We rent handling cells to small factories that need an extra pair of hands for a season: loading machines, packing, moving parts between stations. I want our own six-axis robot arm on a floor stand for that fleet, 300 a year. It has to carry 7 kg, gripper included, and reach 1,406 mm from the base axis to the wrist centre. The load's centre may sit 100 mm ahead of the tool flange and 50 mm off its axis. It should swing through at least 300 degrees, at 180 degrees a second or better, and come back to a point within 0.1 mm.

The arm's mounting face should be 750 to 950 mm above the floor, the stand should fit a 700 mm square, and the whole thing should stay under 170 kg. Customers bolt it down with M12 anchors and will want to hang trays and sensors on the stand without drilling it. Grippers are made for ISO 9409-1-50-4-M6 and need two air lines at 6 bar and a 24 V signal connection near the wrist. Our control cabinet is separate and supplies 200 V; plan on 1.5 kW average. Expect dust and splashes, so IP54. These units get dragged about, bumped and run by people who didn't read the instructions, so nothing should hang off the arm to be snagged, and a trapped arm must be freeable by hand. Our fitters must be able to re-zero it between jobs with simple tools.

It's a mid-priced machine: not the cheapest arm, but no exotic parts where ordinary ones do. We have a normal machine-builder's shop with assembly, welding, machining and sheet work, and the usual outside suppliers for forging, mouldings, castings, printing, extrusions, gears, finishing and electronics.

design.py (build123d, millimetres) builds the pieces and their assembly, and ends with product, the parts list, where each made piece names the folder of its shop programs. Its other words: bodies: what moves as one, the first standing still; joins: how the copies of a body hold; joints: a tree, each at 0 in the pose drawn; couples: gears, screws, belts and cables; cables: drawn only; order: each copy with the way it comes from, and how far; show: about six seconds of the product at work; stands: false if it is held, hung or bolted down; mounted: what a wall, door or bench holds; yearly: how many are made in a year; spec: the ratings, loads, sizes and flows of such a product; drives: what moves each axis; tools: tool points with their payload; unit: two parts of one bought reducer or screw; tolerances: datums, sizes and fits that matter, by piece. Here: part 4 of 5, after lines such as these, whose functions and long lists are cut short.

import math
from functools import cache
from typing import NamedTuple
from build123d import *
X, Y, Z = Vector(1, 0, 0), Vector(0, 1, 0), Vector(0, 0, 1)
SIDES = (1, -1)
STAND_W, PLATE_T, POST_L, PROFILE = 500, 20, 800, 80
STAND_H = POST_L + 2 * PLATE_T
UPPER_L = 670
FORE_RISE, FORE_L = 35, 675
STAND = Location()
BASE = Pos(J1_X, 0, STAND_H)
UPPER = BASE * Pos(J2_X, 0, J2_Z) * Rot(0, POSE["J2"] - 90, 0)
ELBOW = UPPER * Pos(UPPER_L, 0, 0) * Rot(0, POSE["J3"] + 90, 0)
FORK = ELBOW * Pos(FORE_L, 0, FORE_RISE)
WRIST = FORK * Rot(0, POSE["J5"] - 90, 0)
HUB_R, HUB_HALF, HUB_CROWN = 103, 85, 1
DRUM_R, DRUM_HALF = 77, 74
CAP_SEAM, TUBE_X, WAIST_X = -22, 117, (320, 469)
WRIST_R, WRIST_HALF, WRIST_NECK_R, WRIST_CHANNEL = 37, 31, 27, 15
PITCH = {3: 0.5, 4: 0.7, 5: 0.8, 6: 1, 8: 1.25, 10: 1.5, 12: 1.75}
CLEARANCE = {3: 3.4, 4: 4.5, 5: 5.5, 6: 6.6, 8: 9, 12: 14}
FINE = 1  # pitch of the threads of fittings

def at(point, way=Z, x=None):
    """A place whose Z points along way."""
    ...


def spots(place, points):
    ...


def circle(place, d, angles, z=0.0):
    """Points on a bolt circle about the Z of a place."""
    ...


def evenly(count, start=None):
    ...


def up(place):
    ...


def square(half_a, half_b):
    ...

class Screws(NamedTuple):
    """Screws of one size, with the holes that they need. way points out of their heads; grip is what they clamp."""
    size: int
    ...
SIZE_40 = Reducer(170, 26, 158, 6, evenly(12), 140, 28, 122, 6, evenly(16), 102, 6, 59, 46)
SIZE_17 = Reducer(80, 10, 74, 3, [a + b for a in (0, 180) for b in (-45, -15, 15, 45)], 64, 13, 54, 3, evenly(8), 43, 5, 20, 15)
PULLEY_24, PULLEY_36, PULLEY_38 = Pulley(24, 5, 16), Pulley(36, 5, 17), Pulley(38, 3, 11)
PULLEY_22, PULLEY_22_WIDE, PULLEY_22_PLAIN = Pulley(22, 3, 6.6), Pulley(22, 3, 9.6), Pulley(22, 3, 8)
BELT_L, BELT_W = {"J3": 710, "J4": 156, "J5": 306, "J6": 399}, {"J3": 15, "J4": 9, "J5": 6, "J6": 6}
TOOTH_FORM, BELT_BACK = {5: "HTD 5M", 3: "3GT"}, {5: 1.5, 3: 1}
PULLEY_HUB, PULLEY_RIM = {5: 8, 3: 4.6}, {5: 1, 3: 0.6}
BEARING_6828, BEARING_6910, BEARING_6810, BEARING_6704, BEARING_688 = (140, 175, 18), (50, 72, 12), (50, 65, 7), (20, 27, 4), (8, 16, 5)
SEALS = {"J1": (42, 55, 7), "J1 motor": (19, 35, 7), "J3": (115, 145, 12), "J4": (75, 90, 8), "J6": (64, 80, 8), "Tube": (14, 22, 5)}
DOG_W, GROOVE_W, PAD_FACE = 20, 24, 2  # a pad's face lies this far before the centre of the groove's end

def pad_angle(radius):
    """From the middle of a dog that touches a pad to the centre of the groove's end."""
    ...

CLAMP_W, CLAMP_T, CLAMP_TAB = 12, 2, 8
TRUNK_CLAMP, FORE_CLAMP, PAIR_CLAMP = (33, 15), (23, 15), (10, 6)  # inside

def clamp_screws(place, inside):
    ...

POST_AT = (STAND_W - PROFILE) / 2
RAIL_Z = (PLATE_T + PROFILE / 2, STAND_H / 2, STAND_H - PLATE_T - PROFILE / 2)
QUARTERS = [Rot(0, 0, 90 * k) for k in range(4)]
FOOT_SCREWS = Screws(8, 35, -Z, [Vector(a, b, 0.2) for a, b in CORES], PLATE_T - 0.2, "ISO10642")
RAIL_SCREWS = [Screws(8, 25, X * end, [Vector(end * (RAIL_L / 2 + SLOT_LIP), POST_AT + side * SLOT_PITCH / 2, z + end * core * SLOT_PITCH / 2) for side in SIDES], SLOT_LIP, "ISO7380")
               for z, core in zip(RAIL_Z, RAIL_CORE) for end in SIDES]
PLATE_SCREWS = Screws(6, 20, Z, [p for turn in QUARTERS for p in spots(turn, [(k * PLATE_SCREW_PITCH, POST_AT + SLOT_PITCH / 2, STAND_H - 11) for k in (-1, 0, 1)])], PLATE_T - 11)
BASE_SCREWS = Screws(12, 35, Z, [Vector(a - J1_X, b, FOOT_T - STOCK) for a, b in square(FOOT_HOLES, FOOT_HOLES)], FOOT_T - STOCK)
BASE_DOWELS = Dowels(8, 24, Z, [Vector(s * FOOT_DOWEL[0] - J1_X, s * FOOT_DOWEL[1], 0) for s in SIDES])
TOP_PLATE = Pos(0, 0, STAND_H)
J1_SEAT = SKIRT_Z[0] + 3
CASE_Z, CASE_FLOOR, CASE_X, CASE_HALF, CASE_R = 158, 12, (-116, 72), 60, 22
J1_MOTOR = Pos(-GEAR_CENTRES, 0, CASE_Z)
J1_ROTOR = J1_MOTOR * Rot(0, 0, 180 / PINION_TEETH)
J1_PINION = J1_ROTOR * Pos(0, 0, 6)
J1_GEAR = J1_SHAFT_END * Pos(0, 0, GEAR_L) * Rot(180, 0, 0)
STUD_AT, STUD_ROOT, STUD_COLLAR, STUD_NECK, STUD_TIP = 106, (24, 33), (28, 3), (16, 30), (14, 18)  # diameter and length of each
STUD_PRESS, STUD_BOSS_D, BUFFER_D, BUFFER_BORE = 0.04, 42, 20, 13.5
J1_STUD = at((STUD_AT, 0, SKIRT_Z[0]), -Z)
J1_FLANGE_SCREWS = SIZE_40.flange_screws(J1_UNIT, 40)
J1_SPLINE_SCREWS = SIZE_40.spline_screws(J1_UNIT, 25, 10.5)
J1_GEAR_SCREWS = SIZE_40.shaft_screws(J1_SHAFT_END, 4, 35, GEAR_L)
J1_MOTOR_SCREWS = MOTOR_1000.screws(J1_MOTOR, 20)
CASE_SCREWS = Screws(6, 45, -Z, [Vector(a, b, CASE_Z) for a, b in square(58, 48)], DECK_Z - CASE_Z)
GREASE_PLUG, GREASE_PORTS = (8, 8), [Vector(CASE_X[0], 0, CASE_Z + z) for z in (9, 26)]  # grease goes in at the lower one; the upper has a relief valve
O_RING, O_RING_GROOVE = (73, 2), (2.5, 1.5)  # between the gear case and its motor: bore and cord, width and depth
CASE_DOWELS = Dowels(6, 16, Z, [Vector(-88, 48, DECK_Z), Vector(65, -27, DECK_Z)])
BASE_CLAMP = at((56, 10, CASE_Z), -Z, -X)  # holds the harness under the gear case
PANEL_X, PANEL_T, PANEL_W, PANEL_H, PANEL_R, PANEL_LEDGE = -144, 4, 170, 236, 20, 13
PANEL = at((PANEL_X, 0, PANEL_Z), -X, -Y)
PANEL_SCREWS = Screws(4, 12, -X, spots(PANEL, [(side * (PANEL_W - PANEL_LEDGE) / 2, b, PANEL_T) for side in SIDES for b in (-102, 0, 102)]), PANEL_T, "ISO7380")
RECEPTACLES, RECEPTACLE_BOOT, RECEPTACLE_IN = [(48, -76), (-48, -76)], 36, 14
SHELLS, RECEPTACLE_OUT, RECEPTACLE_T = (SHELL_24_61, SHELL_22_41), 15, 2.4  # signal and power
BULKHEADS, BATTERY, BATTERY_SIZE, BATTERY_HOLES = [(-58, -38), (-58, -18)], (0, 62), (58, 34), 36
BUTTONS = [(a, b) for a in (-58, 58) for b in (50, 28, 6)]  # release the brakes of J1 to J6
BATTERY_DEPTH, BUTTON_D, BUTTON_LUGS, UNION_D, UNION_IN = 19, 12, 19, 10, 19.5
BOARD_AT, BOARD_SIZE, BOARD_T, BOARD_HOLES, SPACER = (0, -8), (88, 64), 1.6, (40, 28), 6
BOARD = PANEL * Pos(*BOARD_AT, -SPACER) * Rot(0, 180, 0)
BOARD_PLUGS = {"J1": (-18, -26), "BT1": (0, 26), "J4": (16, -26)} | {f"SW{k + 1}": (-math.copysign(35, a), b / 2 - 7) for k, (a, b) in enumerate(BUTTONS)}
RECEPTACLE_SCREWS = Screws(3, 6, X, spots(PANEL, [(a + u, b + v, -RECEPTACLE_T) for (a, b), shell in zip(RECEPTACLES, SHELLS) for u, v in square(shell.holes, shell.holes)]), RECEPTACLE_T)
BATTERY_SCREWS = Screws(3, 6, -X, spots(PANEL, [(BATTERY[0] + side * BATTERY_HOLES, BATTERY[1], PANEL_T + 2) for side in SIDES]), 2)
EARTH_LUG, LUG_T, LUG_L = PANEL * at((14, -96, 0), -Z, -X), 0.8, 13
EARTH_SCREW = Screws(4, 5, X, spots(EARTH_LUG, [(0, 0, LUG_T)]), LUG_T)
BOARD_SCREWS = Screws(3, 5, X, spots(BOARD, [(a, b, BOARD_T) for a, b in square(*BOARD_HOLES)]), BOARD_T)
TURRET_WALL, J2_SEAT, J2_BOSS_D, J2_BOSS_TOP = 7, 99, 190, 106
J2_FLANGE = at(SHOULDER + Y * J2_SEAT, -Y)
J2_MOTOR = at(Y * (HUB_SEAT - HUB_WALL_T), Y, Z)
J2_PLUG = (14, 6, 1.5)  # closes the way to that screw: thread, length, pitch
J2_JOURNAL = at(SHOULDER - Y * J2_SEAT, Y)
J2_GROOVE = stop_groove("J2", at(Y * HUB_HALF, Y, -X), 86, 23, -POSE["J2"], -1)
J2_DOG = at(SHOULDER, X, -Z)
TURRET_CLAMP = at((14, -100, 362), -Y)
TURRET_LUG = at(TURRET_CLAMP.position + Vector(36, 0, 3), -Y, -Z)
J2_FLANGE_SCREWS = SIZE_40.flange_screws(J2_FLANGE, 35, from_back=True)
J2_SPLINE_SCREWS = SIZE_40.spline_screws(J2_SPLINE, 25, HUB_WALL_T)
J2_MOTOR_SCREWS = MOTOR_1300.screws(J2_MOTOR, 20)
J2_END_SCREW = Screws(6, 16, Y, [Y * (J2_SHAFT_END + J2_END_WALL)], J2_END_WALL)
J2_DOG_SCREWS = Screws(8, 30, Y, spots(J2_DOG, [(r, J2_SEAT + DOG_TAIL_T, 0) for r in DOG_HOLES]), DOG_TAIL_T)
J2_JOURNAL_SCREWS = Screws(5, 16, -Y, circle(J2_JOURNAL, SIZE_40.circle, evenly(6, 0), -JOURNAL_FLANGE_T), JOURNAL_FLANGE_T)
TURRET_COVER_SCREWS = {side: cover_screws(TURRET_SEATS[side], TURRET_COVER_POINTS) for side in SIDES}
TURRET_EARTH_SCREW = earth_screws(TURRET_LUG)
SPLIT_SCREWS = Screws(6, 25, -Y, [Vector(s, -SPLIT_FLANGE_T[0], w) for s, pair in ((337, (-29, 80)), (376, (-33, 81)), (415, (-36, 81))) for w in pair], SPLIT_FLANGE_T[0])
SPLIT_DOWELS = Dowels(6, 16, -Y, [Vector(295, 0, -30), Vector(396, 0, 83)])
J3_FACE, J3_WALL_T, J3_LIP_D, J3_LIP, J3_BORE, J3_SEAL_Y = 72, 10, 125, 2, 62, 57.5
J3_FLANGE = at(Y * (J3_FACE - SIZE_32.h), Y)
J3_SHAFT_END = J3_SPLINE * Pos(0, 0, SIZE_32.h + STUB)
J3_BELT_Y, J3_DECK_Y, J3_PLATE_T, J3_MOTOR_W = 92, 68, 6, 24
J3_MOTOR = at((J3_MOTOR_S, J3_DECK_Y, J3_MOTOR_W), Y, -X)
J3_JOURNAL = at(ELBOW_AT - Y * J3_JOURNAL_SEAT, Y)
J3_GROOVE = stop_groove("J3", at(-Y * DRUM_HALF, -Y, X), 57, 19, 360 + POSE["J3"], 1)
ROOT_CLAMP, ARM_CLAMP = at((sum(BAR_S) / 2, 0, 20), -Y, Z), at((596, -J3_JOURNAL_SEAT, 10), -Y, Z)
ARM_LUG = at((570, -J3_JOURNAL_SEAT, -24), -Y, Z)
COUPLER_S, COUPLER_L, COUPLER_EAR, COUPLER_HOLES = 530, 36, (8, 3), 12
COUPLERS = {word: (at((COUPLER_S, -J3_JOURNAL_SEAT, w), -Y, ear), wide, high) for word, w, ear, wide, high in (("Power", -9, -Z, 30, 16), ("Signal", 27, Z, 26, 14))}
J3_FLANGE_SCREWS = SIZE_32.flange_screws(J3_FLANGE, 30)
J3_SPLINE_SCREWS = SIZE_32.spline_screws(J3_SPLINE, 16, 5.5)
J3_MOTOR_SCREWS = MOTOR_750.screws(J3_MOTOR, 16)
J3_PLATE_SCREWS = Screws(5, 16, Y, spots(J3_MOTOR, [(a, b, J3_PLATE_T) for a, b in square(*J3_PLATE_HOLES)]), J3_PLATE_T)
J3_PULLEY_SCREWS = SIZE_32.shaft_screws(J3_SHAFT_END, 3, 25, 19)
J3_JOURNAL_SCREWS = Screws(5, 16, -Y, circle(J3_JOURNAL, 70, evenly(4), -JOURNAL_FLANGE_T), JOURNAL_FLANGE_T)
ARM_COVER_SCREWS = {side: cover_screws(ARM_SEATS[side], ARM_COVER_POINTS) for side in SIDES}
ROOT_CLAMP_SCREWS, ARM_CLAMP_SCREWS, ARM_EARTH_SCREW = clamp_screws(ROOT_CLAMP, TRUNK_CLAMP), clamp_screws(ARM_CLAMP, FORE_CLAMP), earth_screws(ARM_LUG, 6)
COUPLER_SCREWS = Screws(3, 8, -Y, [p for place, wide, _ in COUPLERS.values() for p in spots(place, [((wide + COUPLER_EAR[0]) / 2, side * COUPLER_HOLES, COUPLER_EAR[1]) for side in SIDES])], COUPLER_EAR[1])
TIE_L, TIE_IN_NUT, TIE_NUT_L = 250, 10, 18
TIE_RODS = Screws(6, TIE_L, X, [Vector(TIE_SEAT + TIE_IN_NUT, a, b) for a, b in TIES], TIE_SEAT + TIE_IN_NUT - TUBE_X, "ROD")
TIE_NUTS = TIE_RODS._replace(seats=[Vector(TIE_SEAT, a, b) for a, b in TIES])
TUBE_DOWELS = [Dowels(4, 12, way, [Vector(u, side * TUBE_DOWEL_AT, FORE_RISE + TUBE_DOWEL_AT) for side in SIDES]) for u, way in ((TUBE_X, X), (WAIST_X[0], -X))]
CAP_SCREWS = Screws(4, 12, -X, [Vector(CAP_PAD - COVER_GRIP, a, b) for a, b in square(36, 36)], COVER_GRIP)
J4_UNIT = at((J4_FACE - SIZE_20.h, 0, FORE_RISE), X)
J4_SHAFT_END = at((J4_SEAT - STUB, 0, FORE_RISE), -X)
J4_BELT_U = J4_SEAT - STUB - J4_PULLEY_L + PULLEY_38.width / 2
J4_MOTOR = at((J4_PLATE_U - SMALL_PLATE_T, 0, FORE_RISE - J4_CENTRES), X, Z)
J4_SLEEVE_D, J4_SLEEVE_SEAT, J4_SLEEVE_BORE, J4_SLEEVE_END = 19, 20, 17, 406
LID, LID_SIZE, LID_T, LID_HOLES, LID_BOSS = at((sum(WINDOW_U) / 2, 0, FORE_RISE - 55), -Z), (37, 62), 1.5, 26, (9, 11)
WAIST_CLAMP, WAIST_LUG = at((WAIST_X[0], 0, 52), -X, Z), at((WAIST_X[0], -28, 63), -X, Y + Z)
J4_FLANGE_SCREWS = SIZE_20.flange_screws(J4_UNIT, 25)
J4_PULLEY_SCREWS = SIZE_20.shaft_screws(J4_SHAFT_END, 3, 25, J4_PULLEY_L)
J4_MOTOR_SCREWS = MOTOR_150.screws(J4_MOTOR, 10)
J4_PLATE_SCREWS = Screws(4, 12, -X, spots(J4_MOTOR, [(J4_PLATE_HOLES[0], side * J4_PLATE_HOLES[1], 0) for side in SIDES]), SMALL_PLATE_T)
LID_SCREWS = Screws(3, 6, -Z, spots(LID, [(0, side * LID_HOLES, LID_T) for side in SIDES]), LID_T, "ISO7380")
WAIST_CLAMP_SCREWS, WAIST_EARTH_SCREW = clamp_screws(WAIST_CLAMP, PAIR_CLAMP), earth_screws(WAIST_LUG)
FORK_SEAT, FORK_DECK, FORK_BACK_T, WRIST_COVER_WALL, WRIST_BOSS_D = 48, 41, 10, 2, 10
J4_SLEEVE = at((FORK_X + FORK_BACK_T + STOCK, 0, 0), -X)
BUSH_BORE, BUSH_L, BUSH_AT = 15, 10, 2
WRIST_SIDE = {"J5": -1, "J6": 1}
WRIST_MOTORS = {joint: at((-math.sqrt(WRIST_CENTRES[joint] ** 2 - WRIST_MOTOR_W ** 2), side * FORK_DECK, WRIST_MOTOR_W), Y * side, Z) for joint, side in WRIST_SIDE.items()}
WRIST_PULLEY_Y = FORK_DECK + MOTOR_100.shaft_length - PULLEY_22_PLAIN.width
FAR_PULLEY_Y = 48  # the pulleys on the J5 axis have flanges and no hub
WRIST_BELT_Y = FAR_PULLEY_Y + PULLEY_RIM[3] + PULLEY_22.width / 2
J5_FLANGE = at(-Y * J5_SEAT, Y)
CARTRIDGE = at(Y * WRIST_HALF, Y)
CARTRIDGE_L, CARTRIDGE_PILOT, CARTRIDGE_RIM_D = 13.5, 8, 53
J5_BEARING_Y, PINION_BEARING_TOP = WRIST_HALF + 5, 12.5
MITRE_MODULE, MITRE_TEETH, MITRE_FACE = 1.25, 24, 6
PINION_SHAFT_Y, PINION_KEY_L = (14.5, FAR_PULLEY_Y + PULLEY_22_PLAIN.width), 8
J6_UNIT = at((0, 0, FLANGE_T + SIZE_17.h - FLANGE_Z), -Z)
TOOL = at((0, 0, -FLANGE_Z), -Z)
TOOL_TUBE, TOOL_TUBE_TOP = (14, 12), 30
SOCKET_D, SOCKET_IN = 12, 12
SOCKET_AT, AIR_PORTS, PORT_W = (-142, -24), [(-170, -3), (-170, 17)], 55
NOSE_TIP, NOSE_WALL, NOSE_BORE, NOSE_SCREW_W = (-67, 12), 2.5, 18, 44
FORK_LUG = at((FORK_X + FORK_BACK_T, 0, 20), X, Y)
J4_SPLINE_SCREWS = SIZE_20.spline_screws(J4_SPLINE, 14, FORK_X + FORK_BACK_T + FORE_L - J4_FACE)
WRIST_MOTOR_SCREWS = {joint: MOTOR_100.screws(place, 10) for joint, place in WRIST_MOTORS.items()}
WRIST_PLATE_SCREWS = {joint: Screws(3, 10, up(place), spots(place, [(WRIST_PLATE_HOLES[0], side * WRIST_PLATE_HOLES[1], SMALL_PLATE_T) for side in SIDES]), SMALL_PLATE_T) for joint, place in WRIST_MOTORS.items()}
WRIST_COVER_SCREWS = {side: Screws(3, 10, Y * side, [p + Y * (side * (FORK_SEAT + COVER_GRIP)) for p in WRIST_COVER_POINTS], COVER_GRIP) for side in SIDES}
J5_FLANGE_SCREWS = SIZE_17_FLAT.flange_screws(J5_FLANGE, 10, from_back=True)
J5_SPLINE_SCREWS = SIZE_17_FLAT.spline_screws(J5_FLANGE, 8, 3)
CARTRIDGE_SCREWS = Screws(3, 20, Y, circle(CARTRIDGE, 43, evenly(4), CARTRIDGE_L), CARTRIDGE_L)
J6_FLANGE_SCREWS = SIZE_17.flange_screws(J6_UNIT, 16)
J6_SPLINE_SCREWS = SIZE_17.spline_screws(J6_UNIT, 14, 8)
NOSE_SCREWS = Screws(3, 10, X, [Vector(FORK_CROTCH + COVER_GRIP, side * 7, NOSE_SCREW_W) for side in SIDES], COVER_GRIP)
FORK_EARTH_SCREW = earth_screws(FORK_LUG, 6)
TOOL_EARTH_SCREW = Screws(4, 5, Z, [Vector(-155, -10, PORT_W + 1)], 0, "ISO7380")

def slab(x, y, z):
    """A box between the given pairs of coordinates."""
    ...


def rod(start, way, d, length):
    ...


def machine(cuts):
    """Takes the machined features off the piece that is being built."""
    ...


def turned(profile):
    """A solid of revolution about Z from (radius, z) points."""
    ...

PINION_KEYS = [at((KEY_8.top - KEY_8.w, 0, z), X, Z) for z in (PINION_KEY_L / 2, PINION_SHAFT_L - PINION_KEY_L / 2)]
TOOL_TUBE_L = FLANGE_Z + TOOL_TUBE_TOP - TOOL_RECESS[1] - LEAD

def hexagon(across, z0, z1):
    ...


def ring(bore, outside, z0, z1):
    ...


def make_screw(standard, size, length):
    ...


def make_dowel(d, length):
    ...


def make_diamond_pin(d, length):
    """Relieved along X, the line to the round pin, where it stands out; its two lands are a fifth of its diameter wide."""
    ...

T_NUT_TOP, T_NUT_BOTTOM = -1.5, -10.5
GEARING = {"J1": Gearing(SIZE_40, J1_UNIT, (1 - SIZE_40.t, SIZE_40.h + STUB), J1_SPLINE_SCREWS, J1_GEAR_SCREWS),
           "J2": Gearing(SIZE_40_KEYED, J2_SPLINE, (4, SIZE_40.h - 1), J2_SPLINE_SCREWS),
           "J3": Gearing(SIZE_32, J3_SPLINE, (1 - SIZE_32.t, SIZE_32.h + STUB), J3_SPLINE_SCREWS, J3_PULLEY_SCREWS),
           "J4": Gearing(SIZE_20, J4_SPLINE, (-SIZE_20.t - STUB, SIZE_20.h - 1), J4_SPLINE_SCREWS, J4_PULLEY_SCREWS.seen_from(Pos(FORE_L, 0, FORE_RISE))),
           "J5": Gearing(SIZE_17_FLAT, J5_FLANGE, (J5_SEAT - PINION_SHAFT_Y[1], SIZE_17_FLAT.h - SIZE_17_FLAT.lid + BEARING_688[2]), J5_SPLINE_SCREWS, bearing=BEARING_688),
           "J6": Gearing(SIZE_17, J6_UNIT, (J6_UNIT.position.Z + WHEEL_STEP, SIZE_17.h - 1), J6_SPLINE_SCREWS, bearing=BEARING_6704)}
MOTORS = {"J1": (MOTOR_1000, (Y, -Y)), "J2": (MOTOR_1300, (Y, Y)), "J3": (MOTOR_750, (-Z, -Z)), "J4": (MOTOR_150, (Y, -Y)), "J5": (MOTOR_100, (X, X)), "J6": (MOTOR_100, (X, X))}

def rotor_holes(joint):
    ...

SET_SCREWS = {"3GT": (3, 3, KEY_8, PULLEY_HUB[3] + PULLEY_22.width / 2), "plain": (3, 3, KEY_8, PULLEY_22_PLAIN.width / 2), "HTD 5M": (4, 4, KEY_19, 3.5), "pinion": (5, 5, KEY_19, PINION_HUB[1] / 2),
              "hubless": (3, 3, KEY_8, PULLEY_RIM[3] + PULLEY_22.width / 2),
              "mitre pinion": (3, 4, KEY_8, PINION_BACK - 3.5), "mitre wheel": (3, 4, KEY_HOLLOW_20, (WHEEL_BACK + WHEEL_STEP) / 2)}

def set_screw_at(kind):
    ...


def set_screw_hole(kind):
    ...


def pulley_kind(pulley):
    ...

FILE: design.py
def make_receptacle(shell):
    """z = 0 is the back of the panel; the leads' crimp contacts click in from behind, through a sealing boot."""
    with BuildPart() as receptacle:
        with BuildSketch():
            RectangleRounded(shell.flange, shell.flange, 4)
            with Locations(*square(shell.holes, shell.holes)):
                Circle(CLEARANCE[3] / 2, mode=Mode.SUBTRACT)
        extrude(amount=-RECEPTACLE_T)
        add([rod(Vector(), -Z, RECEPTACLE_BOOT, RECEPTACLE_IN), rod(Vector(), Z, shell.d, RECEPTACLE_OUT)])
        add(rod(Z * 5, Z, shell.d - 4, RECEPTACLE_OUT), mode=Mode.SUBTRACT)
        add(slab((-1, 1), (shell.d / 2 - 3.5, shell.d / 2 - 1), (5, RECEPTACLE_OUT - 1)))
        add([rod(p, Z, pin_d, 7) for k, (count, pin_d) in enumerate(shell.rows) for p in circle(STAND, (shell.d - 12) * k / (len(shell.rows) - 1), evenly(count), 5)])
    return receptacle.part


def make_battery_drawer():
    with BuildPart() as drawer:
        with BuildSketch():
            RectangleRounded(2 * BATTERY_HOLES + 10, BATTERY_SIZE[1] + 8, 5)
            with Locations((BATTERY_HOLES, 0), (-BATTERY_HOLES, 0)):
                Circle(CLEARANCE[3] / 2, mode=Mode.SUBTRACT)
        extrude(amount=2)
        with BuildSketch(Plane.XY.offset(4)):
            RectangleRounded(*BATTERY_SIZE, 3)
        extrude(amount=-BATTERY_DEPTH - 4)
        add(slab((-8, 8), (-1, 1), (3, 4)), mode=Mode.SUBTRACT)
    return drawer.part


def make_button():
    """Its cap lies 3 deep in a collar."""
    with BuildPart() as button:
        add([rod(Vector(), -Z, BUTTON_D, 14), rod(Vector(), Z, 16, 2), ring(12, 16, 2, 8), rod(Z * 2, Z, 9, 3)])
        add([slab((side, side * 3), (-0.3, 0.3), (-BUTTON_LUGS, -14)) for side in SIDES])
    return button.part


def make_button_nut():
    with BuildPart() as nut:
        add(hexagon(14, 0, 2.5))
        add(rod(Vector(), Z, BUTTON_D, 2.5), mode=Mode.SUBTRACT)
    return nut.part


def make_spacer():
    with BuildPart() as spacer:
        add([hexagon(5.5, 0, SPACER), rod(Vector(), -Z, 3, PANEL_T)])
        add(rod(Z * SPACER, -Z, 3, SPACER - 1.5), mode=Mode.SUBTRACT)
    return spacer.part


def make_air_union():
    """A bulkhead push-in union with a socket for 4 tube at each end."""
    with BuildPart() as union:
        add([rod(Vector(), -Z, UNION_D, UNION_IN - 3.5), hexagon(12, 0, 4), rod(-Z * UNION_IN, Z, 8.5, UNION_IN + 7.5)])
        add([rod(-Z * UNION_IN, Z, 3, 30), rod(Z * 7.5, -Z, 4, 12), rod(-Z * UNION_IN, Z, 4, 12)], mode=Mode.SUBTRACT)
    return union.part


def make_tool_socket():
    with BuildPart() as socket:
        add([rod(Vector(), -Z, SOCKET_D, SOCKET_IN), hexagon(15, 0, 4), rod(Z * 4, Z, 14, 4)])
        add(ring(8, 11, 2, 8), mode=Mode.SUBTRACT)
        add([rod(p, -Z, 1, 5) for p in circle(STAND, 5, evenly(8), 8)], mode=Mode.SUBTRACT)
    return socket.part


def make_socket_cap():
    return turned([(7, 0), (8.5, 0), (8.5, 5), (5, 5), (5, 10), (0, 10), (0, 4), (7, 4)])


def make_grommet():
    """A closed membrane that tool lines pierce; z = 0 is the outside of the wall."""
    r = NOSE_BORE / 2
    return turned([(0, -1), (r - 2, -1), (r - 2, -NOSE_WALL - 1.5), (r + 0.2, -NOSE_WALL - 1.5), (r + 1, -NOSE_WALL), (r, -NOSE_WALL), (r, 0), (r + 1.5, 0), (r + 1, 1.2), (0, 1.2)])


def make_cable_bush():
    """Grips the wrist's cables, so that the twist of J4 stays off their plugs."""
    return ring(BUSH_BORE, J4_SLEEVE_BORE, 0, BUSH_L)


def make_screw_plug(d, length):
    with BuildPart() as plug:
        add(rod(Vector(), -Z, d, length))
        add(hexagon(d / 2, -4, 0), mode=Mode.SUBTRACT)
    return plug.part


def make_relief_valve():
    with BuildPart() as valve:
        add([rod(Vector(), -Z, *GREASE_PLUG), hexagon(10, 0, 4), rod(Z * 4, Z, 6, 2)])
        add(rod(-Z * GREASE_PLUG[1], Z, 3, GREASE_PLUG[1]), mode=Mode.SUBTRACT)
    return valve.part


def make_coupler(word):
    """Plug and socket as latched together; the harness runs along Y."""
    _, wide, high = COUPLERS[word]
    ear, ear_t = COUPLER_EAR
    with BuildPart() as coupler:
        add([slab((-wide / 2, wide / 2), (-COUPLER_L / 2, COUPLER_L / 2), (0, high)), slab((0, wide / 2 + ear), (-COUPLER_HOLES - 4, COUPLER_HOLES + 4), (0, ear_t)), slab((-3, 3), (-8, 8), (high, high + 2))])
        machine([COUPLER_SCREWS.seen_from(COUPLERS[word][0]).through()])
    return coupler.part


def make_earth_lug():
    with BuildPart() as lug:
        add([ring(4.3, 8, 0, LUG_T), slab((3, 7), (-2, 2), (0, LUG_T)), rod((6, 0, 2), X, 4, LUG_L - 6)])
    return lug.part


def make_clamp(inside):
    """A padded loop with a tab; the harness runs along Y."""
    wide, high = inside
    screw = wide / 2 + CLAMP_TAB
    with BuildPart() as clamp:
        with BuildSketch(Plane.XZ):
            with Locations((0, high / 2 + CLAMP_T)):
                RectangleRounded(wide + 2 * CLAMP_T, high + 2 * CLAMP_T, high / 2 + CLAMP_T - 0.1)
                RectangleRounded(wide, high, high / 2 - 0.1, mode=Mode.SUBTRACT)
            Rectangle(screw + 5, CLAMP_T, align=(Align.MIN, Align.MIN))
        extrude(amount=CLAMP_W / 2, both=True)
        add(rod(X * screw, Z, CLEARANCE[4], CLAMP_T), mode=Mode.SUBTRACT)
    return clamp.part


# ================================================================ where each copy goes
ENTRIES, COPIES, FASTENERS = {}, {}, {}
LIGHT, DARK, BLUE = "#e8e8e8", "#8c8c8c", "#a4a9bd"
# The foundry solution treats and ages the castings to T6 before they are machined; their routes leave that step out
A356, A6061, A6063, S235, C45, CASE_STEEL = "aluminium A356", "aluminium 6061-T6", "aluminium 6063-T6", "mild steel S235", "steel C45", "case-hardening steel 16MnCr5"
CRMO = "alloy steel 42CrMo4"  # bought quenched and tempered


def triple(vector):
    return [round(v, 4) + 0.0 for v in Vector(vector)]


def made(material, finish):
    return {"material": material, "finish": finish}


def bought(name, finish, material, grams=None, threads=()):
    return {"bought": name, "finish": finish, "material": material} | ({"grams": grams} if grams else {}) | ({"threads": list(threads)} if threads else {})


def thread(d, start, end, male=False, pitch=None):
    return {"male": male, "d": d, "pitch": pitch or PITCH[d], "from": triple(start), "to": triple(end)}


def threads_of(cuts):
    return [thread(holes.d, mouth, mouth - holes.way * holes.depth, False, holes.pitch) for holes in cuts for mouth in holes.mouths]


def part(name, entry, body, frame, *places):
    ENTRIES[name] = entry if "bought" in entry else {"folder": name.lower().replace(" ", "_")} | entry
    COPIES.setdefault(name, []).extend((body, frame * place) for place in places or [Location()])


def screws(name, body, frame, *patterns):
    """Cap screws are of class 12.9. Those in drives, the set screws and the tie rods go in with thread locker"""
    for pattern in patterns:
        FASTENERS[name] = (make_screw, pattern.standard, pattern.size, pattern.length)
        part(name, {"bought": f"{pattern.standard} M{pattern.size}x{pattern.length}"}, body, frame, *pattern.places())


def set_screw(name, body, wheel, kind):
    size, length, _, _ = SET_SCREWS[kind]
    screws(name, body, wheel, Screws(size, length, X, [set_screw_at(kind).position], 0, "ISO4026"))


def locating_pins(name, body, frame, pattern):
    """A round pin and a diamond pin."""
    FASTENERS[f"{name} dowel"] = (make_dowel, pattern.d, pattern.length)
    part(f"{name} dowel", {"bought": f"ISO2338 {pattern.d}x{pattern.length}"}, body, frame, pattern.places()[0])
    FASTENERS[f"{name} diamond pin"] = (make_diamond_pin, pattern.d, pattern.length)
    part(f"{name} diamond pin", bought(f"hardened and ground diamond locating pin {pattern.d} m6 x {pattern.length}", "steel", "bearing steel 100Cr6"), body, frame, pattern.places()[1])


def pins(name):
    return [f"{name} dowel", f"{name} diamond pin"]


def bearing(name, kind, grams, outer, inner, frame, *places):
    for word, body, share in (("outer", outer, 0.6), ("inner", inner, 0.4)):
        entry = bought(f"sealed ball bearing {kind}", "steel", "bearing steel 100Cr6", round(grams * share)) if grams else {"bought": f"BEARING {kind}"}
        part(f"{name} {word} ring", entry, body, frame, *places)


def lip_seal(name, body, place):
    part(f"{name} seal", bought("lip seal {} x {} x {} NBR".format(*SEALS[name]), "black rubber", "rubber NBR"), body, place)


def timing_pulley(name, pulley, body, place):
    kind = pulley_kind(pulley)
    words = f"{'plain' if kind == 'plain' else 'flanged'} timing pulley {TOOTH_FORM[pulley.pitch]}, {pulley.teeth} teeth, {pulley.width:g} wide, with keyway" + ", without hub" * (kind == "hubless")
    part(name, bought(words, "aluminium", A6061, None, threads_of([set_screw_hole(kind)])), body, place)
    set_screw(f"{name} set screw", body, place, kind)


def clamp(name, inside, grams, body, frame, place):
    part(name, bought("padded cable clamp, {} x {}".format(*inside), "black rubber", S235, grams), body, frame * place)
    screws(f"{name} screw", body, frame, clamp_screws(place, inside))


def earth_point(name, body, frame, lug, screw):
    part(f"{name} earth lug", RING_TERMINAL, body, frame * lug)
    screws(f"{name} earth screw", body, frame, screw)


def belt(joint, pitch, body, motor, height, follower):
    start = (motor * Pos(0, 0, height)).position
    run = follower - start
    place = at(start, up(motor), run - up(motor) * run.dot(up(motor)))
    part(f"{joint} belt", bought(f"timing belt {TOOTH_FORM[pitch]}, {BELT_L[joint]} long, {BELT_W[joint]} wide, glass cord", "black rubber", "rubber CR"), body, place)


# Reducers: name, grams of their three parts, the bodies that carry flexspline and circular spline, and the frame of Gearing.place.
REDUCERS = {"J1": ("size 40, 80:1, hollow", (2200, 2700, 1200), "turret", "frame", BASE), "J2": ("size 40, 120:1", (2300, 2750, 1100), "turret", "upper arm", UPPER),
            "J3": ("size 32, 80:1, hollow", (1250, 1400, 570), "forearm", "upper arm", UPPER), "J4": ("size 20, 50:1, hollow", (440, 560, 200), "forearm", "fork", FORK),
            "J5": ("size 17, 80:1, flat", (105, 270, 85), "fork", "wrist", FORK), "J6": ("size 17, 50:1, hollow", (230, 260, 110), "wrist", "flange", WRIST)}
# Servo motors: watts, brake torque, mass, body and place.
SERVOS = {"J1": (1000, 3.2, 3000, "frame", BASE * J1_MOTOR), "J2": (1300, 4.5, 3700, "upper arm", UPPER * J2_MOTOR), "J3": (750, 2.4, 2500, "upper arm", UPPER * J3_MOTOR),
          "J4": (150, 0.48, 700, "forearm", ELBOW * J4_MOTOR), "J5": (100, 0.32, 500, "fork", FORK * WRIST_MOTORS["J5"]), "J6": (100, 0.32, 500, "fork", FORK * WRIST_MOTORS["J6"])}


def reducer(joint, flexspline=None, spline=None, generator=None):
    """The three parts stand at the unit's place, unless one is turned with its own link."""
    size, grams, flex_body, spline_body, frame = REDUCERS[joint]
    gearing, name = GEARING[joint], f"strain wave reducer {size}, with crossed roller bearing" + " and input bearings" * (joint != "J2")
    place = frame * gearing.place
    plug = [thread(J2_PLUG[0], -Z * gearing.unit.t, Z * gearing.floor, False, J2_PLUG[2])] * (joint == "J2")
    part(f"{joint} flexspline", bought(name, "blackened steel", CRMO, grams[0], plug), flex_body, flexspline or place)
    part(f"{joint} circular spline", bought(name, "steel", CRMO, grams[1], threads_of(gearing.tapped(gearing.spline_screws))), spline_body, spline or place)
    part(f"{joint} wave generator", bought(name, "steel", CRMO, grams[2], threads_of(gearing.tapped(gearing.shaft_screws))), "J2 rotor" if joint == "J2" else f"{joint} input", generator or place)
    for level, body in zip(gearing.bearing_levels(), (flex_body, spline_body)) if gearing.bearing else ():
        for word, carrier in (("outer", body), ("inner", f"{joint} input")):
            part(f"{joint} input {word} ring", bought(name, "steel", "bearing steel 100Cr6"), carrier, place * Pos(0, 0, level))


def servo(joint, rotor=None):
    watts, brake, grams, body, place = SERVOS[joint]
    motor, outlets = MOTORS[joint]
    name = f"AC servo motor {watts} W 200 V, {motor.frame} frame, {motor.length} long, with 24 V brake {brake} N m and 17 bit absolute encoder" + ", with oil seal, for 4000 rpm" * (joint == "J1")
    for word, finish, material, share in (("stator", "#26282c paint", A6061, 0.55), ("brake", "aluminium", A6061, 0.18), ("encoder", "black plastic", "PBT-GF30", 0.05)):
        part(f"{joint} {word}", bought(name, finish, material, round(share * grams)), body, place)
    part(f"{joint} rotor", bought(name, "steel", C45, round(0.22 * grams), threads_of(rotor_holes(joint))), f"{joint} rotor", rotor or place)
    if joint == "J1":
        part("J1 motor seal", bought(name, "black rubber", "rubber FKM", 8), body, place * at(Z * motor.pilot_h, -Z))
    for word, rating, (socket, _) in zip(("power", "encoder"), ("M12 size, 5 + PE, 630 V 8 A", "M8 size, 8 pins, 30 V"), motor.sockets(outlets)):
        part(f"{joint} {word} plug", bought(f"keyed right-angle latching plug, {rating}", "black plastic", "PA6-GF30"), body, place * socket)


def stop_pads(joint, body, frame, groove):
    places = [groove.place * Rot(0, 0, angle) * Pos(groove.radius, 0, -groove.depth) * Rot(0, 0, side * (90 + pad_angle(groove.radius))) for angle, side in zip(groove.angles, SIDES)]
    part(f"{joint} stop pad", bought(f"urethane buffer 95 Shore A, D section {groove.width} x {groove.width // 2 + PAD_FACE}, {groove.depth - 1} long", "#d9a520 plastic", "TPU"), body, frame, *places)


# ---------------------------------------------------------------- stand
CORNER = Pos(POST_AT, POST_AT, 0)
part("Post", made(A6063, "aluminium"), "frame", STAND, *(turn * CORNER * Pos(0, 0, PLATE_T) for turn in QUARTERS))
part("Stand foot", made(S235, f"{BLUE} paint"), "frame", STAND, *(turn * CORNER for turn in QUARTERS))
part("Rail", made(A6063, "aluminium"), "frame", STAND, *(turn * Pos(0, POST_AT, z) for z in RAIL_Z for turn in QUARTERS))
part("Top plate", made(A6061, f"{BLUE} paint"), "frame", TOP_PLATE)
part("T-nut", bought("T-nut M6 for slot 8", "zinc steel", S235, None, [thread(6, Z * T_NUT_TOP, Z * T_NUT_BOTTOM)]), "frame", STAND,
     *(Pos(p.X, p.Y, STAND_H - PLATE_T) * QUARTERS[k // 3] for k, p in enumerate(PLATE_SCREWS.seats)))
screws("Plate screw", "frame", STAND, PLATE_SCREWS)
for turn in QUARTERS:
    screws("Foot screw", "frame", turn * CORNER, FOOT_SCREWS)
for level in range(len(RAIL_Z)):
    for turn in QUARTERS:
        screws("Rail screw", "frame", turn, *RAIL_SCREWS[2 * level:2 * level + 2])

# ---------------------------------------------------------------- base and J1
part("Base", made(A356, f"{LIGHT} paint"), "frame", BASE)
screws("Base screw", "frame", BASE, BASE_SCREWS)
locating_pins("Base", "frame", BASE, BASE_DOWELS)
reducer("J1")
servo("J1", BASE * J1_ROTOR)
screws("J1 flange screw", "turret", BASE, J1_FLANGE_SCREWS)
screws("J1 spline screw", "frame", BASE, J1_SPLINE_SCREWS)
part("J1 gear", made(CRMO, "steel"), "J1 input", BASE * J1_GEAR)
screws("J1 gear screw", "J1 input", BASE, J1_GEAR_SCREWS)
part("J1 pinion", made(CRMO, "steel"), "J1 rotor", BASE * J1_PINION)
set_screw("J1 pinion set screw", "J1 rotor", BASE * J1_PINION, "pinion")
part("Gear case", made(A6061, "aluminium"), "frame", BASE)
screws("Case screw", "frame", BASE, CASE_SCREWS)
PORT_THREAD = [thread(GREASE_PLUG[0], Vector(), -Z * GREASE_PLUG[1], True, FINE)]
part("Grease plug", bought("taper screw plug DIN 906, M8 x 1", "zinc steel", S235, None, PORT_THREAD), "frame", BASE * at(GREASE_PORTS[0], -X))
part("Relief valve", bought("grease relief fitting M8 x 1, 0.2 bar", "zinc steel", S235, None, PORT_THREAD), "frame", BASE * at(GREASE_PORTS[1], -X))
part("Case O-ring", {"bought": "ORING {}x{}".format(*O_RING), "material": "rubber NBR"}, "frame", BASE * J1_MOTOR * Pos(0, 0, O_RING_GROOVE[1] - O_RING[1] / 2))
locating_pins("Case", "frame", BASE, CASE_DOWELS)
screws("J1 motor screw", "frame", BASE, J1_MOTOR_SCREWS)
part("J1 sleeve", made(A6061, "aluminium"), "frame", BASE * Pos(0, 0, CASE_Z))
clamp("Base clamp", TRUNK_CLAMP, 14, "frame", BASE, BASE_CLAMP)
lip_seal("J1", "turret", BASE * Pos(0, 0, J1_SEAT))
part("J1 stop stud", made(CRMO, "blackened steel"), "turret", BASE * J1_STUD)
part("Turret buffer", bought(f"urethane buffer sleeve 95 Shore A, {BUFFER_D} x {BUFFER_BORE} x {STUD_TIP[1] - 1}", "#d9a520 plastic", "TPU"), "turret", BASE * J1_STUD * Pos(0, 0, STUD_COLLAR[1] + STUD_NECK[1]))

PANEL_FACE = BASE * PANEL * Pos(0, 0, PANEL_T)
AIR_UNION = bought("bulkhead push-in union M10 x 1 for 4 mm air tube", "nickel", "brass C360", None, [thread(UNION_D, Vector(), Z * (3.5 - UNION_IN), True, FINE)])
part("Connector plate", made(S235, "zinc steel"), "frame", BASE * PANEL)
screws("Panel screw", "frame", BASE, PANEL_SCREWS)
for word, rating, spot, shell in zip(("Signal", "Power"), ("61 pins 600 V 7.5 A", "41 pins 600 V, 14 for 13 A and 27 for 7.5 A"), RECEPTACLES, SHELLS):
    part(f"{word} receptacle", bought(f"keyed bayonet flange receptacle with crimp contacts, shell {shell.size}, {rating}", "nickel", A6061, 60), "frame", BASE * PANEL * Pos(*spot))
screws("Receptacle screw", "frame", BASE, RECEPTACLE_SCREWS)
part("Air inlet", AIR_UNION, "frame", PANEL_FACE, *(Pos(*spot) for spot in BULKHEADS))
part("Brake release button", bought("momentary push button switch M12 with guard collar, 36 V 2 A", "nickel", "brass C360", 8, [thread(BUTTON_D, Vector(), -Z * 14, True, 0.75)]), "frame", PANEL_FACE, *(Pos(*spot) for spot in BUTTONS))
part("Button nut", bought("panel nut M12 x 0.75", "nickel", "brass C360", None, [thread(BUTTON_D, Vector(), Z * 2.5, False, 0.75)]), "frame", BASE * PANEL, *(Pos(*spot, -2.5) for spot in BUTTONS))
part("Battery drawer", bought("panel battery drawer with a fused 3.6 V primary lithium pack for the encoders", "black plastic", "ABS", 60), "frame", PANEL_FACE * Pos(*BATTERY))
screws("Battery screw", "frame", BASE, BATTERY_SCREWS)
part("Board", made("FR4", "green plastic"), "frame", BASE * BOARD)
part("Board spacer", bought("hexagon spacer M3 x 6, male and female", "brass", "brass C360", None, [thread(3, Vector(), -Z * PANEL_T, True), thread(3, Z * SPACER, Z * 1.5)]), "frame", BASE * BOARD,
     *(Pos(a, b, -SPACER) for a, b in square(*BOARD_HOLES)))
screws("Board screw", "frame", BASE, BOARD_SCREWS)
RING_TERMINAL = bought("crimp ring terminal M4, 1 to 2.5 mm2", "copper", "copper")
part("Earth lug", RING_TERMINAL, "frame", BASE * EARTH_LUG)
screws("Earth screw", "frame", BASE, EARTH_SCREW)

# ---------------------------------------------------------------- turret and J2
part("Turret", made(A356, f"{LIGHT} paint"), "turret", BASE)
part("Turret drive cover", made("ABS", f"{LIGHT} plastic"), "turret", BASE)
part("Turret cable cover", made("ABS", f"{LIGHT} plastic"), "turret", BASE)
screws("Turret cover screw", "turret", BASE, *TURRET_COVER_SCREWS.values())
reducer("J2", flexspline=BASE * J2_FLANGE, generator=UPPER * at(Y * J2_SEAT, -Y, Z))
servo("J2")
screws("J2 flange screw", "turret", BASE, J2_FLANGE_SCREWS)
screws("J2 spline screw", "upper arm", UPPER, J2_SPLINE_SCREWS)
screws("J2 motor screw", "upper arm", UPPER, J2_MOTOR_SCREWS)
screws("J2 end screw", "J2 rotor", UPPER, J2_END_SCREW)
part("J2 plug", bought("taper screw plug DIN 906, M14 x 1.5", "zinc steel", S235, None, [thread(J2_PLUG[0], Vector(), -Z * J2_PLUG[1], True, J2_PLUG[2])]), "turret", BASE * J2_FLANGE * at(-Z * SIZE_40.t, -Z))
part("J2 journal", made(C45, "blackened steel"), "turret", BASE * J2_JOURNAL)
screws("J2 journal screw", "turret", BASE, J2_JOURNAL_SCREWS)
bearing("J2 bearing", "6828-2RS C3, 140 x 175 x 18", 930, "upper arm", "turret", UPPER, at(-Y * HUB_HALF, Y))
part("J2 stop dog", made("structural steel S355", "zinc steel"), "turret", BASE * J2_DOG)
screws("J2 dog screw", "turret", BASE, J2_DOG_SCREWS)
stop_pads("J2", "upper arm", UPPER, J2_GROOVE)
clamp("Turret clamp", TRUNK_CLAMP, 14, "turret", BASE, TURRET_CLAMP)
earth_point("Turret", "turret", BASE, TURRET_LUG, TURRET_EARTH_SCREW)

# ---------------------------------------------------------------- upper arm and J3
part("Upper arm", made(A356, f"{LIGHT} paint"), "upper arm", UPPER)
part("Arm cheek", made(A356, f"{LIGHT} paint"), "upper arm", UPPER)
screws("Cheek screw", "upper arm", UPPER, SPLIT_SCREWS)
locating_pins("Cheek", "upper arm", UPPER, SPLIT_DOWELS)
part("Arm belt cover", made("ABS", f"{LIGHT} plastic"), "upper arm", UPPER)
part("Arm cable cover", made("ABS", f"{LIGHT} plastic"), "upper arm", UPPER)
screws("Arm cover screw", "upper arm", UPPER, *ARM_COVER_SCREWS.values())
reducer("J3", flexspline=ELBOW * J3_FLANGE)
servo("J3")
screws("J3 flange screw", "forearm", ELBOW, J3_FLANGE_SCREWS)
screws("J3 spline screw", "upper arm", UPPER, J3_SPLINE_SCREWS)
part("J3 motor plate", made(S235, "zinc steel"), "upper arm", UPPER * J3_MOTOR)
screws("J3 motor screw", "upper arm", UPPER, J3_MOTOR_SCREWS)
screws("J3 plate screw", "upper arm", UPPER, J3_PLATE_SCREWS)
timing_pulley("J3 motor pulley", PULLEY_24, "J3 rotor", UPPER * J3_MOTOR * Pos(0, 0, J3_BELT_Y - J3_DECK_Y - PULLEY_24.width / 2 - PULLEY_HUB[5]))
part("J3 pulley", made(A6061, "aluminium"), "J3 input", UPPER * J3_SHAFT_END)
screws("J3 pulley screw", "J3 input", UPPER, J3_PULLEY_SCREWS)
belt("J3", 5, "upper arm", UPPER * J3_MOTOR, J3_BELT_Y - J3_DECK_Y, ELBOW.position)
part("J3 journal", made(C45, "blackened steel"), "upper arm", UPPER * J3_JOURNAL)
screws("J3 journal screw", "upper arm", UPPER, J3_JOURNAL_SCREWS)
bearing("J3 bearing", "6910-2RS C3, 50 x 72 x 12", 130, "forearm", "upper arm", ELBOW, at(-Y * DRUM_HALF, Y))
lip_seal("J3", "forearm", ELBOW * at(Y * J3_SEAL_Y, Y))
stop_pads("J3", "forearm", ELBOW, J3_GROOVE)
clamp("Root clamp", TRUNK_CLAMP, 14, "upper arm", UPPER, ROOT_CLAMP)
clamp("Arm clamp", FORE_CLAMP, 10, "upper arm", UPPER, ARM_CLAMP)
for word, rating in (("Power", "18 pins 600 V 5 A"), ("Signal", "32 pins 125 V 3 A")):
    part(f"{word} coupler", bought(f"keyed latching in-line connector with crimp contacts, {rating}", "black plastic", "PBT-GF30", 20), "upper arm", UPPER * COUPLERS[word][0])
screws("Coupler screw", "upper arm", UPPER, COUPLER_SCREWS)
earth_point("Arm", "upper arm", UPPER, ARM_LUG, ARM_EARTH_SCREW)

# ---------------------------------------------------------------- forearm and J4
part("Elbow housing", made(A356, f"{DARK} paint") | {"threads": threads_of([TIE_RODS.tapped()])}, "forearm", ELBOW)
part("Elbow cap", made("ABS", f"{DARK} plastic"), "forearm", ELBOW)
screws("Cap screw", "forearm", ELBOW, CAP_SCREWS)
part("Forearm tube", made(A6063, f"{DARK} paint"), "forearm", ELBOW)
part("Waist", made(A356, f"{DARK} paint"), "forearm", ELBOW)
screws("Tie rod", "forearm", ELBOW, TIE_RODS)
part("Tie nut", bought("sleeve nut M6 with hexagon socket, 10 x 18, class 10", "blackened steel", "bolt steel 23MnB4", None, [thread(6, Vector(), Z * (TIE_IN_NUT + 2))]), "forearm", ELBOW, *TIE_NUTS.places())
locating_pins("Elbow", "forearm", ELBOW, TUBE_DOWELS[0])
locating_pins("Waist", "forearm", ELBOW, TUBE_DOWELS[1])
reducer("J4")
servo("J4")
screws("J4 flange screw", "forearm", ELBOW, J4_FLANGE_SCREWS)
screws("J4 spline screw", "fork", FORK, J4_SPLINE_SCREWS)
part("J4 motor plate", made(S235, "zinc steel"), "forearm", ELBOW * J4_MOTOR)
screws("J4 motor screw", "forearm", ELBOW, J4_MOTOR_SCREWS)
screws("J4 plate screw", "forearm", ELBOW, J4_PLATE_SCREWS)

J4_BELT_Z = J4_BELT_U - J4_MOTOR.position.X
timing_pulley("J4 motor pulley", PULLEY_22_WIDE, "J4 rotor", ELBOW * J4_MOTOR * Pos(0, 0, J4_BELT_Z - PULLEY_22_WIDE.width / 2 - PULLEY_HUB[3]))
part("J4 pulley", made(A6061, "aluminium"), "J4 input", ELBOW * J4_SHAFT_END)
screws("J4 pulley screw", "J4 input", ELBOW, J4_PULLEY_SCREWS)
belt("J4", 3, "forearm", ELBOW * J4_MOTOR, J4_BELT_Z, FORK.position)
lip_seal("J4", "forearm", ELBOW * J4_UNIT * Pos(0, 0, 7))
part("J4 sleeve", made(A6061, "aluminium"), "fork", FORK * J4_SLEEVE)
part("Cable bush", bought(f"split cable bush {J4_SLEEVE_BORE} x {BUSH_BORE} x {BUSH_L}", "black rubber", "rubber NBR"), "fork", FORK * J4_SLEEVE * Pos(0, 0, BUSH_AT))
part("Waist lid", made("aluminium 5052-H32", f"{DARK} paint"), "forearm", ELBOW * LID)
screws("Lid screw", "forearm", ELBOW, LID_SCREWS)
clamp("Waist clamp", PAIR_CLAMP, 5, "forearm", ELBOW, WAIST_CLAMP)
earth_point("Waist", "forearm", ELBOW, WAIST_LUG, WAIST_EARTH_SCREW)

# ---------------------------------------------------------------- fork, J5 and J6
part("Wrist fork", made(A356, f"{LIGHT} paint"), "fork", FORK)
part("Wrist cover", made("ABS", f"{LIGHT} plastic"), "fork", FORK, Location(), Rot(180, 0, 0))
screws("Wrist cover screw", "fork", FORK, *WRIST_COVER_SCREWS.values())
part("Fork nose", made("PA12", f"{LIGHT} paint"), "fork", FORK)
screws("Nose screw", "fork", FORK, NOSE_SCREWS)
part("Nose grommet", bought("membrane grommet for an 18 hole", "black rubber", "rubber EPDM"), "fork", FORK * at(X * NOSE_TIP[0], X))
part("Tool socket", bought("panel socket M12 x 1, 8 pins 30 V 2 A", "nickel", "brass C360", None, [thread(SOCKET_D, Vector(), -Z * SOCKET_IN, True, FINE)]), "fork", FORK * Pos(*SOCKET_AT, PORT_W))
part("Air outlet", AIR_UNION, "fork", FORK, *(Pos(*spot, PORT_W) for spot in AIR_PORTS))
part("Socket cap", bought("push-on dust cap for an M12 socket", "black plastic", "LDPE"), "fork", FORK * Pos(*SOCKET_AT, PORT_W + 4))
screws("Tool earth screw", "fork", FORK, TOOL_EARTH_SCREW)
earth_point("Fork", "fork", FORK, FORK_LUG, FORK_EARTH_SCREW)
for joint, side in WRIST_SIDE.items():
    servo(joint)
    part("Wrist motor plate", made(S235, "zinc steel"), "fork", FORK * WRIST_MOTORS[joint])
    screws(f"{joint} motor screw", "fork", FORK, WRIST_MOTOR_SCREWS[joint])
    screws(f"{joint} plate screw", "fork", FORK, WRIST_PLATE_SCREWS[joint])
    timing_pulley(f"{joint} motor pulley", PULLEY_22_PLAIN, f"{joint} rotor", FORK * WRIST_MOTORS[joint] * Pos(0, 0, WRIST_PULLEY_Y - FORK_DECK))
    belt(joint, 3, "fork", FORK * WRIST_MOTORS[joint], WRIST_BELT_Y - FORK_DECK, FORK.position)
reducer("J5", spline=WRIST * J5_FLANGE)
screws("J5 flange screw", "fork", FORK, J5_FLANGE_SCREWS)
screws("J5 spline screw, thread lock", "wrist", WRIST, J5_SPLINE_SCREWS)
timing_pulley("J5 pulley", PULLEY_22, "J5 input", FORK * at(-Y * FAR_PULLEY_Y, -Y))
part("Wrist body", made(A356, f"{LIGHT} paint"), "wrist", WRIST)
part("Pinion cartridge", made(C45, "blackened steel"), "wrist", WRIST * CARTRIDGE)
screws("Cartridge screw", "wrist", WRIST, CARTRIDGE_SCREWS)
bearing("J5 bearing", "6810-2RS C3, 50 x 65 x 7", 50, "fork", "wrist", FORK, at(Y * J5_BEARING_Y, Y))
bearing("Pinion bearing", "688", None, "wrist", "J6 shaft", WRIST * CARTRIDGE, Pos(0, 0, -CARTRIDGE_PILOT), Pos(0, 0, PINION_BEARING_TOP - BEARING_688[2]))
part("Pinion shaft", made(C45, "steel"), "J6 shaft", WRIST * at(Y * PINION_SHAFT_Y[0], Y))
part("Pinion key", bought("parallel key DIN 6885 A, 3 x 3 x 8", "steel", C45), "J6 shaft", WRIST * at(Y * PINION_SHAFT_Y[0], Y), *PINION_KEYS)
SHIM = (8, 10.5, WRIST_HALF + PINION_BEARING_TOP, FAR_PULLEY_Y)
part("Shim", bought("ground spacer ring 8 x 10.5 x 4.5", "steel", C45), "J6 shaft", WRIST * at(Vector(), Y))
timing_pulley("J6 pulley", PULLEY_22, "J6 shaft", WRIST * at(Y * FAR_PULLEY_Y, Y))
for kind, body, way in (("mitre pinion", "J6 shaft", Y), ("mitre wheel", "J6 input", -Z)):
    entry = bought(f"hardened mitre gear, module {MITRE_MODULE}, {MITRE_TEETH} teeth, bore {8 if way == Y else SIZE_17.shaft} with keyway", "blackened steel", CASE_STEEL, None, threads_of([set_screw_hole(kind)]))
    part(kind.capitalize(), entry, body, WRIST * at(Vector(), way))
    set_screw(f"{kind.capitalize()} set screw", body, WRIST * at(Vector(), way), kind)
reducer("J6")
screws("J6 flange screw", "wrist", WRIST, J6_FLANGE_SCREWS)
screws("J6 spline screw", "flange", WRIST, J6_SPLINE_SCREWS)
lip_seal("J6", "wrist", WRIST * J6_UNIT * Pos(0, 0, SIZE_17.screw))
lip_seal("Tube", "wrist", WRIST * Pos(0, 0, TOOL_TUBE_TOP - 6))
part("Tool flange", made(C45, "nickel"), "flange", WRIST * TOOL)
part("Tool tube", made("stainless steel 304", "stainless steel"), "flange", WRIST * Pos(0, 0, TOOL_TUBE_TOP - TOOL_TUBE_L))


def placed(name, piece=None):
    if piece is None:
        make, *sizes = FASTENERS[name]
        piece = make(*sizes)
    return [place * piece for _, place in COPIES[name]]


def copies(*names):
    """Copies by the names of their pieces; a name that is a copy's or a group's stands for itself."""
    return [copy for name in names for copy in ([f"{name}-{k + 1}" for k in range(len(COPIES[name]))] if name in COPIES else [name])]


# ================================================================ harness
def along(frame, way):
    return (frame * Pos(way)).position - frame.position


def corners(body, frame, *points):
    return [(body, point) for point in spots(frame, points)]


def cable(d, finish, path):
    """Straight runs between corners, joined by bends of a little over three diameters."""
    runs = [(b - a).normalized() for (_, a), (_, b) in zip(path, path[1:])]
    through = [(*path[0], runs[0])]
    for (body, point), before, after in zip(path[1:], runs, runs[1:]):
        reach = 3.25 * d * math.tan(math.radians(before.get_angle(after)) / 2)
        through += [(body, point - before * reach, before), (body, point + after * reach, after)] if reach > 1.5 else [(body, point, (before + after).normalized())]
    return {"d": d, "finish": finish, "through": [[body, triple(point), triple(way)] for body, point, way in [*through, (*path[-1], runs[-1])]]}


# All cables are robot cables that bear a twist of 360 degrees a metre. Clamps hold them on both sides of each joint, so that the twist
# stays off the plugs. J3 and J4 twist the same length, from the arm's clamp to the cable bush. A loop in the base and one in the elbow
# give the length that the twist needs; elsewhere the cables are drawn taut, without their slack
CHEEK_RUN_Y, ROOT_RUN_Y, ARM_RUN_Y = (place.position.Y - CLAMP_T - TRUNK_CLAMP[1] / 2 for place in (TURRET_CLAMP, ROOT_CLAMP, ARM_CLAMP))
ROOT_RUN_W, ARM_RUN_W = ROOT_CLAMP.position.Z, ARM_CLAMP.position.Z
LOOP_X, LOOP_HALF, LOOP_TOP, LOOP_BOTTOM = BASE_CLAMP.position.X, 40, CASE_Z - CLAMP_T - TRUNK_CLAMP[1] / 2, 74
ELBOW_LOOP = [(0, -30, 0), (70, -30, -5), (50, -30, 70), (5, -30, 60), (-50, 0, -20), (-5, 0, -60), (40, 0, -30), (50, 0, FORE_RISE)]
# The four runs of the trunk: the way in which each lies flat at its start, and its corners.
LOOP_RUN = -X, corners("frame", BASE, (LOOP_X, LOOP_HALF, 54), (LOOP_X, LOOP_HALF, LOOP_TOP), (LOOP_X, -LOOP_HALF, LOOP_TOP), (LOOP_X, -LOOP_HALF, LOOP_BOTTOM), (0, 0, LOOP_BOTTOM), (0, 0, 124))
BASE_RUN = X, [*corners("turret", BASE, (0, 0, 250), (0, 0, 302), (14, CHEEK_RUN_Y, 303), (14, CHEEK_RUN_Y, 376), (21, -118, 396)),
               *corners("upper arm", UPPER, (0, -118, 0), (52, -100, 0), (52, -45, 0))]
ROOT_RUN = along(UPPER, -Z), corners("upper arm", UPPER, (120, ROOT_RUN_Y, ROOT_RUN_W), (308, ROOT_RUN_Y, ROOT_RUN_W), (332, -62, 16), (428, -62, ARM_RUN_W))
FORE_RUN = along(UPPER, -Z), [*corners("upper arm", UPPER, (582, ARM_RUN_Y, ARM_RUN_W), (606, ARM_RUN_Y, ARM_RUN_W), (632, -103, 3), (UPPER_L, -103, 0)),
                              *corners("forearm", ELBOW, *ELBOW_LOOP, (110, 0, FORE_RISE), (395, 0, FORE_RISE)), *corners("fork", FORK, (-178, 0, 0))]
TO_TURRET = len(LOOP_RUN[1]) + 2  # corners from the base before the earth lead leaves it for the turret
TO_WAIST = len(ELBOW_LOOP) + 5  # corners of the forearm's run before a line leaves it for the waist
# Each line's diameter and its place in the bundle; those that pass J4 lie within the cable bush.
LINES = {"J1 power": (7,), "J1 encoder": (4,), "J2 power": (7, -12.4, 1.4), "J2 encoder": (4, -8.5, -3.7), "J3 power": (7, 12.8, 0.9), "J3 encoder": (4, 8.8, 5.4),
         "J4 power": (5.5, 7.4, -3.1), "J4 encoder": (4, -7.5, 4.1), "J5 power": (5.5, 1.9, -4.2), "J5 encoder": (4, -3.3, 4.2), "J6 power": (5.5, 1.6, 4.4), "J6 encoder": (4, -1.2, 0.4),
         "tool": (5, -3.4, -3.6), "air 1": (4, 5.3, 1.2), "air 2": (4, -5.3, 0.6), "earth": (2.5, 2.1, 0)}
# Where each line of the forearm meets its coupler, or passes between the two: (y, z) in the upper arm.
AT_COUPLERS = {"J4 power": (-94, -18), "J5 power": (-94, -9), "J6 power": (-94, 0), "air 1": (-90, 10), "air 2": (-95, 10), "earth": (-100, 10),
               "J6 encoder": (-93, 17.5), "tool": (-93, 23.5), "J5 encoder": (-93, 30), "J4 encoder": (-93, 36)}


def lane(name, run):
    """A run's corners, moved aside to one line's place in the bundle."""
    (flat, trunk), (_, aside, over), path = run, LINES[name], []
    runs = [(b - a).normalized() for (_, a), (_, b) in zip(trunk, trunk[1:])]
    offset = flat * aside + runs[0].cross(flat) * over
    for (body, point), before, after in zip(trunk, runs[:1] + runs, runs + runs[-1:]):
        mitre = (before + after).normalized()
        path.append((body, point + offset - before * (offset.dot(mitre) / before.dot(mitre))))
        offset -= mitre * (2 * offset.dot(mitre))
    return path


def from_base(name):
    return lane(name, LOOP_RUN) + lane(name, BASE_RUN)


def to_coupler(name):
    return from_base(name) + lane(name, ROOT_RUN) + corners("upper arm", UPPER, *((COUPLER_S - COUPLER_L / 2 - before, *AT_COUPLERS[name]) for before in (22, 0)))


def from_coupler(name):
    return corners("upper arm", UPPER, *((COUPLER_S + COUPLER_L / 2 + behind, *AT_COUPLERS[name]) for behind in (0, 10))) + lane(name, FORE_RUN)


def pin(receptacle, number, lead=None, radius=9.2):
    """From the boot of the signal (0) or power (1) receptacle, past the J1 motor unless a shorter lead is given."""
    a, b = RECEPTACLES[receptacle]
    place = BASE * PANEL * Pos(a + math.copysign(5, a), b) * Rot(0, 0, 45 * number) * Pos(radius, 0, -RECEPTACLE_IN)
    return corners("frame", place, (0, 0, 0), (0, 0, -(lead or 130)))


def to_plug(joint, number, lead):
    *_, body, place = SERVOS[joint]
    socket, plug = MOTORS[joint][0].sockets(MOTORS[joint][1])[number]
    return corners(body, place * socket, (plug.reach + lead, 0, plug.outlet), (plug.reach, 0, plug.outlet))


def motor_cables(joint, number):
    """Number 0 carries the motor's phases, earth and brake; number 1 its encoder and thermistor."""
    name, side = f"{joint} {('power', 'encoder')[number]}", SIDES[number]
    start = pin(1 - number, int(joint[1]), 40 if joint == "J1" else None)
    if joint == "J1":
        paths = [start + to_plug(joint, number, 28)]
    elif joint == "J2":  # through the root clamp, round its bar, and back into the hub
        loop = ([(320, -8, 32), (320, 42, 32), (110, 20, 45)], [(312, -13, 28.5), (312, 26, 26), (110, 10, 30), (52, -40, 38.5)])[number]
        paths = [start + from_base(name) + lane(name, ROOT_RUN)[:1] + corners("upper arm", UPPER, *loop) + to_plug(joint, number, (30, 44)[number])]
    elif joint == "J3":
        loop = lane(name, ROOT_RUN)[:1] + corners("upper arm", UPPER, *([(315, -8.5, 7), (317, -72, -8)], [(311, -4, 11), (324, -80, 12)])[number])
        paths = [start + from_base(name) + loop + to_plug(joint, number, (46, 37)[number])]
    elif joint == "J4":  # across the waist through its clamp, and down to the plug
        u, w = WAIST_X[0] - CLAMP_T - PAIR_CLAMP[1] / 2, WAIST_CLAMP.position.Z + (-2.1, 2.8)[number]
        loop = corners("forearm", ELBOW, (275, side * 32, w - 3), (u, side * 32, w), (u, -side * 40, w))
        paths = [start + to_coupler(name), from_coupler(name)[:TO_WAIST + 2] + loop + to_plug(joint, number, (19.5, 25)[number])]
    else:  # over the bar between the fork's windows
        end = to_plug(joint, number, (42, 46)[number])
        over = (FORK.inverse() * Pos(end[0][1])).position
        paths = [start + to_coupler(name), from_coupler(name) + corners("fork", FORK, (over.X, -over.Y / (7, 4)[number], over.Z)) + end]
    return [cable(LINES[name][0], ("#e8731a rubber", "#2f8f4e rubber")[number], path) for path in paths]


def to_port(spot, inside):
    return corners("fork", FORK, (*spot, 22), (*spot, PORT_W - inside))


def air_line(number):
    inlet = corners("frame", PANEL_FACE * Pos(*BULKHEADS[number]), (0, 0, -UNION_IN), (0, 0, -100), (0, -10 - 20 * number, -150))
    name = f"air {number + 1}"
    return cable(LINES[name][0], "#2a6fd6 plastic", inlet + to_coupler(name) + from_coupler(name) + to_port(AIR_PORTS[number], UNION_IN))


def tool_cables():
    return [cable(LINES["tool"][0], "black rubber", path) for path in (pin(0, 7) + to_coupler("tool"), from_coupler("tool") + to_port(SOCKET_AT, SOCKET_IN))]


def from_board(plug, aside=0.0):
    return corners("frame", BASE * BOARD * Pos(*BOARD_PLUGS[plug]), (aside, 0, BOARD_T), (aside, 0, 19))
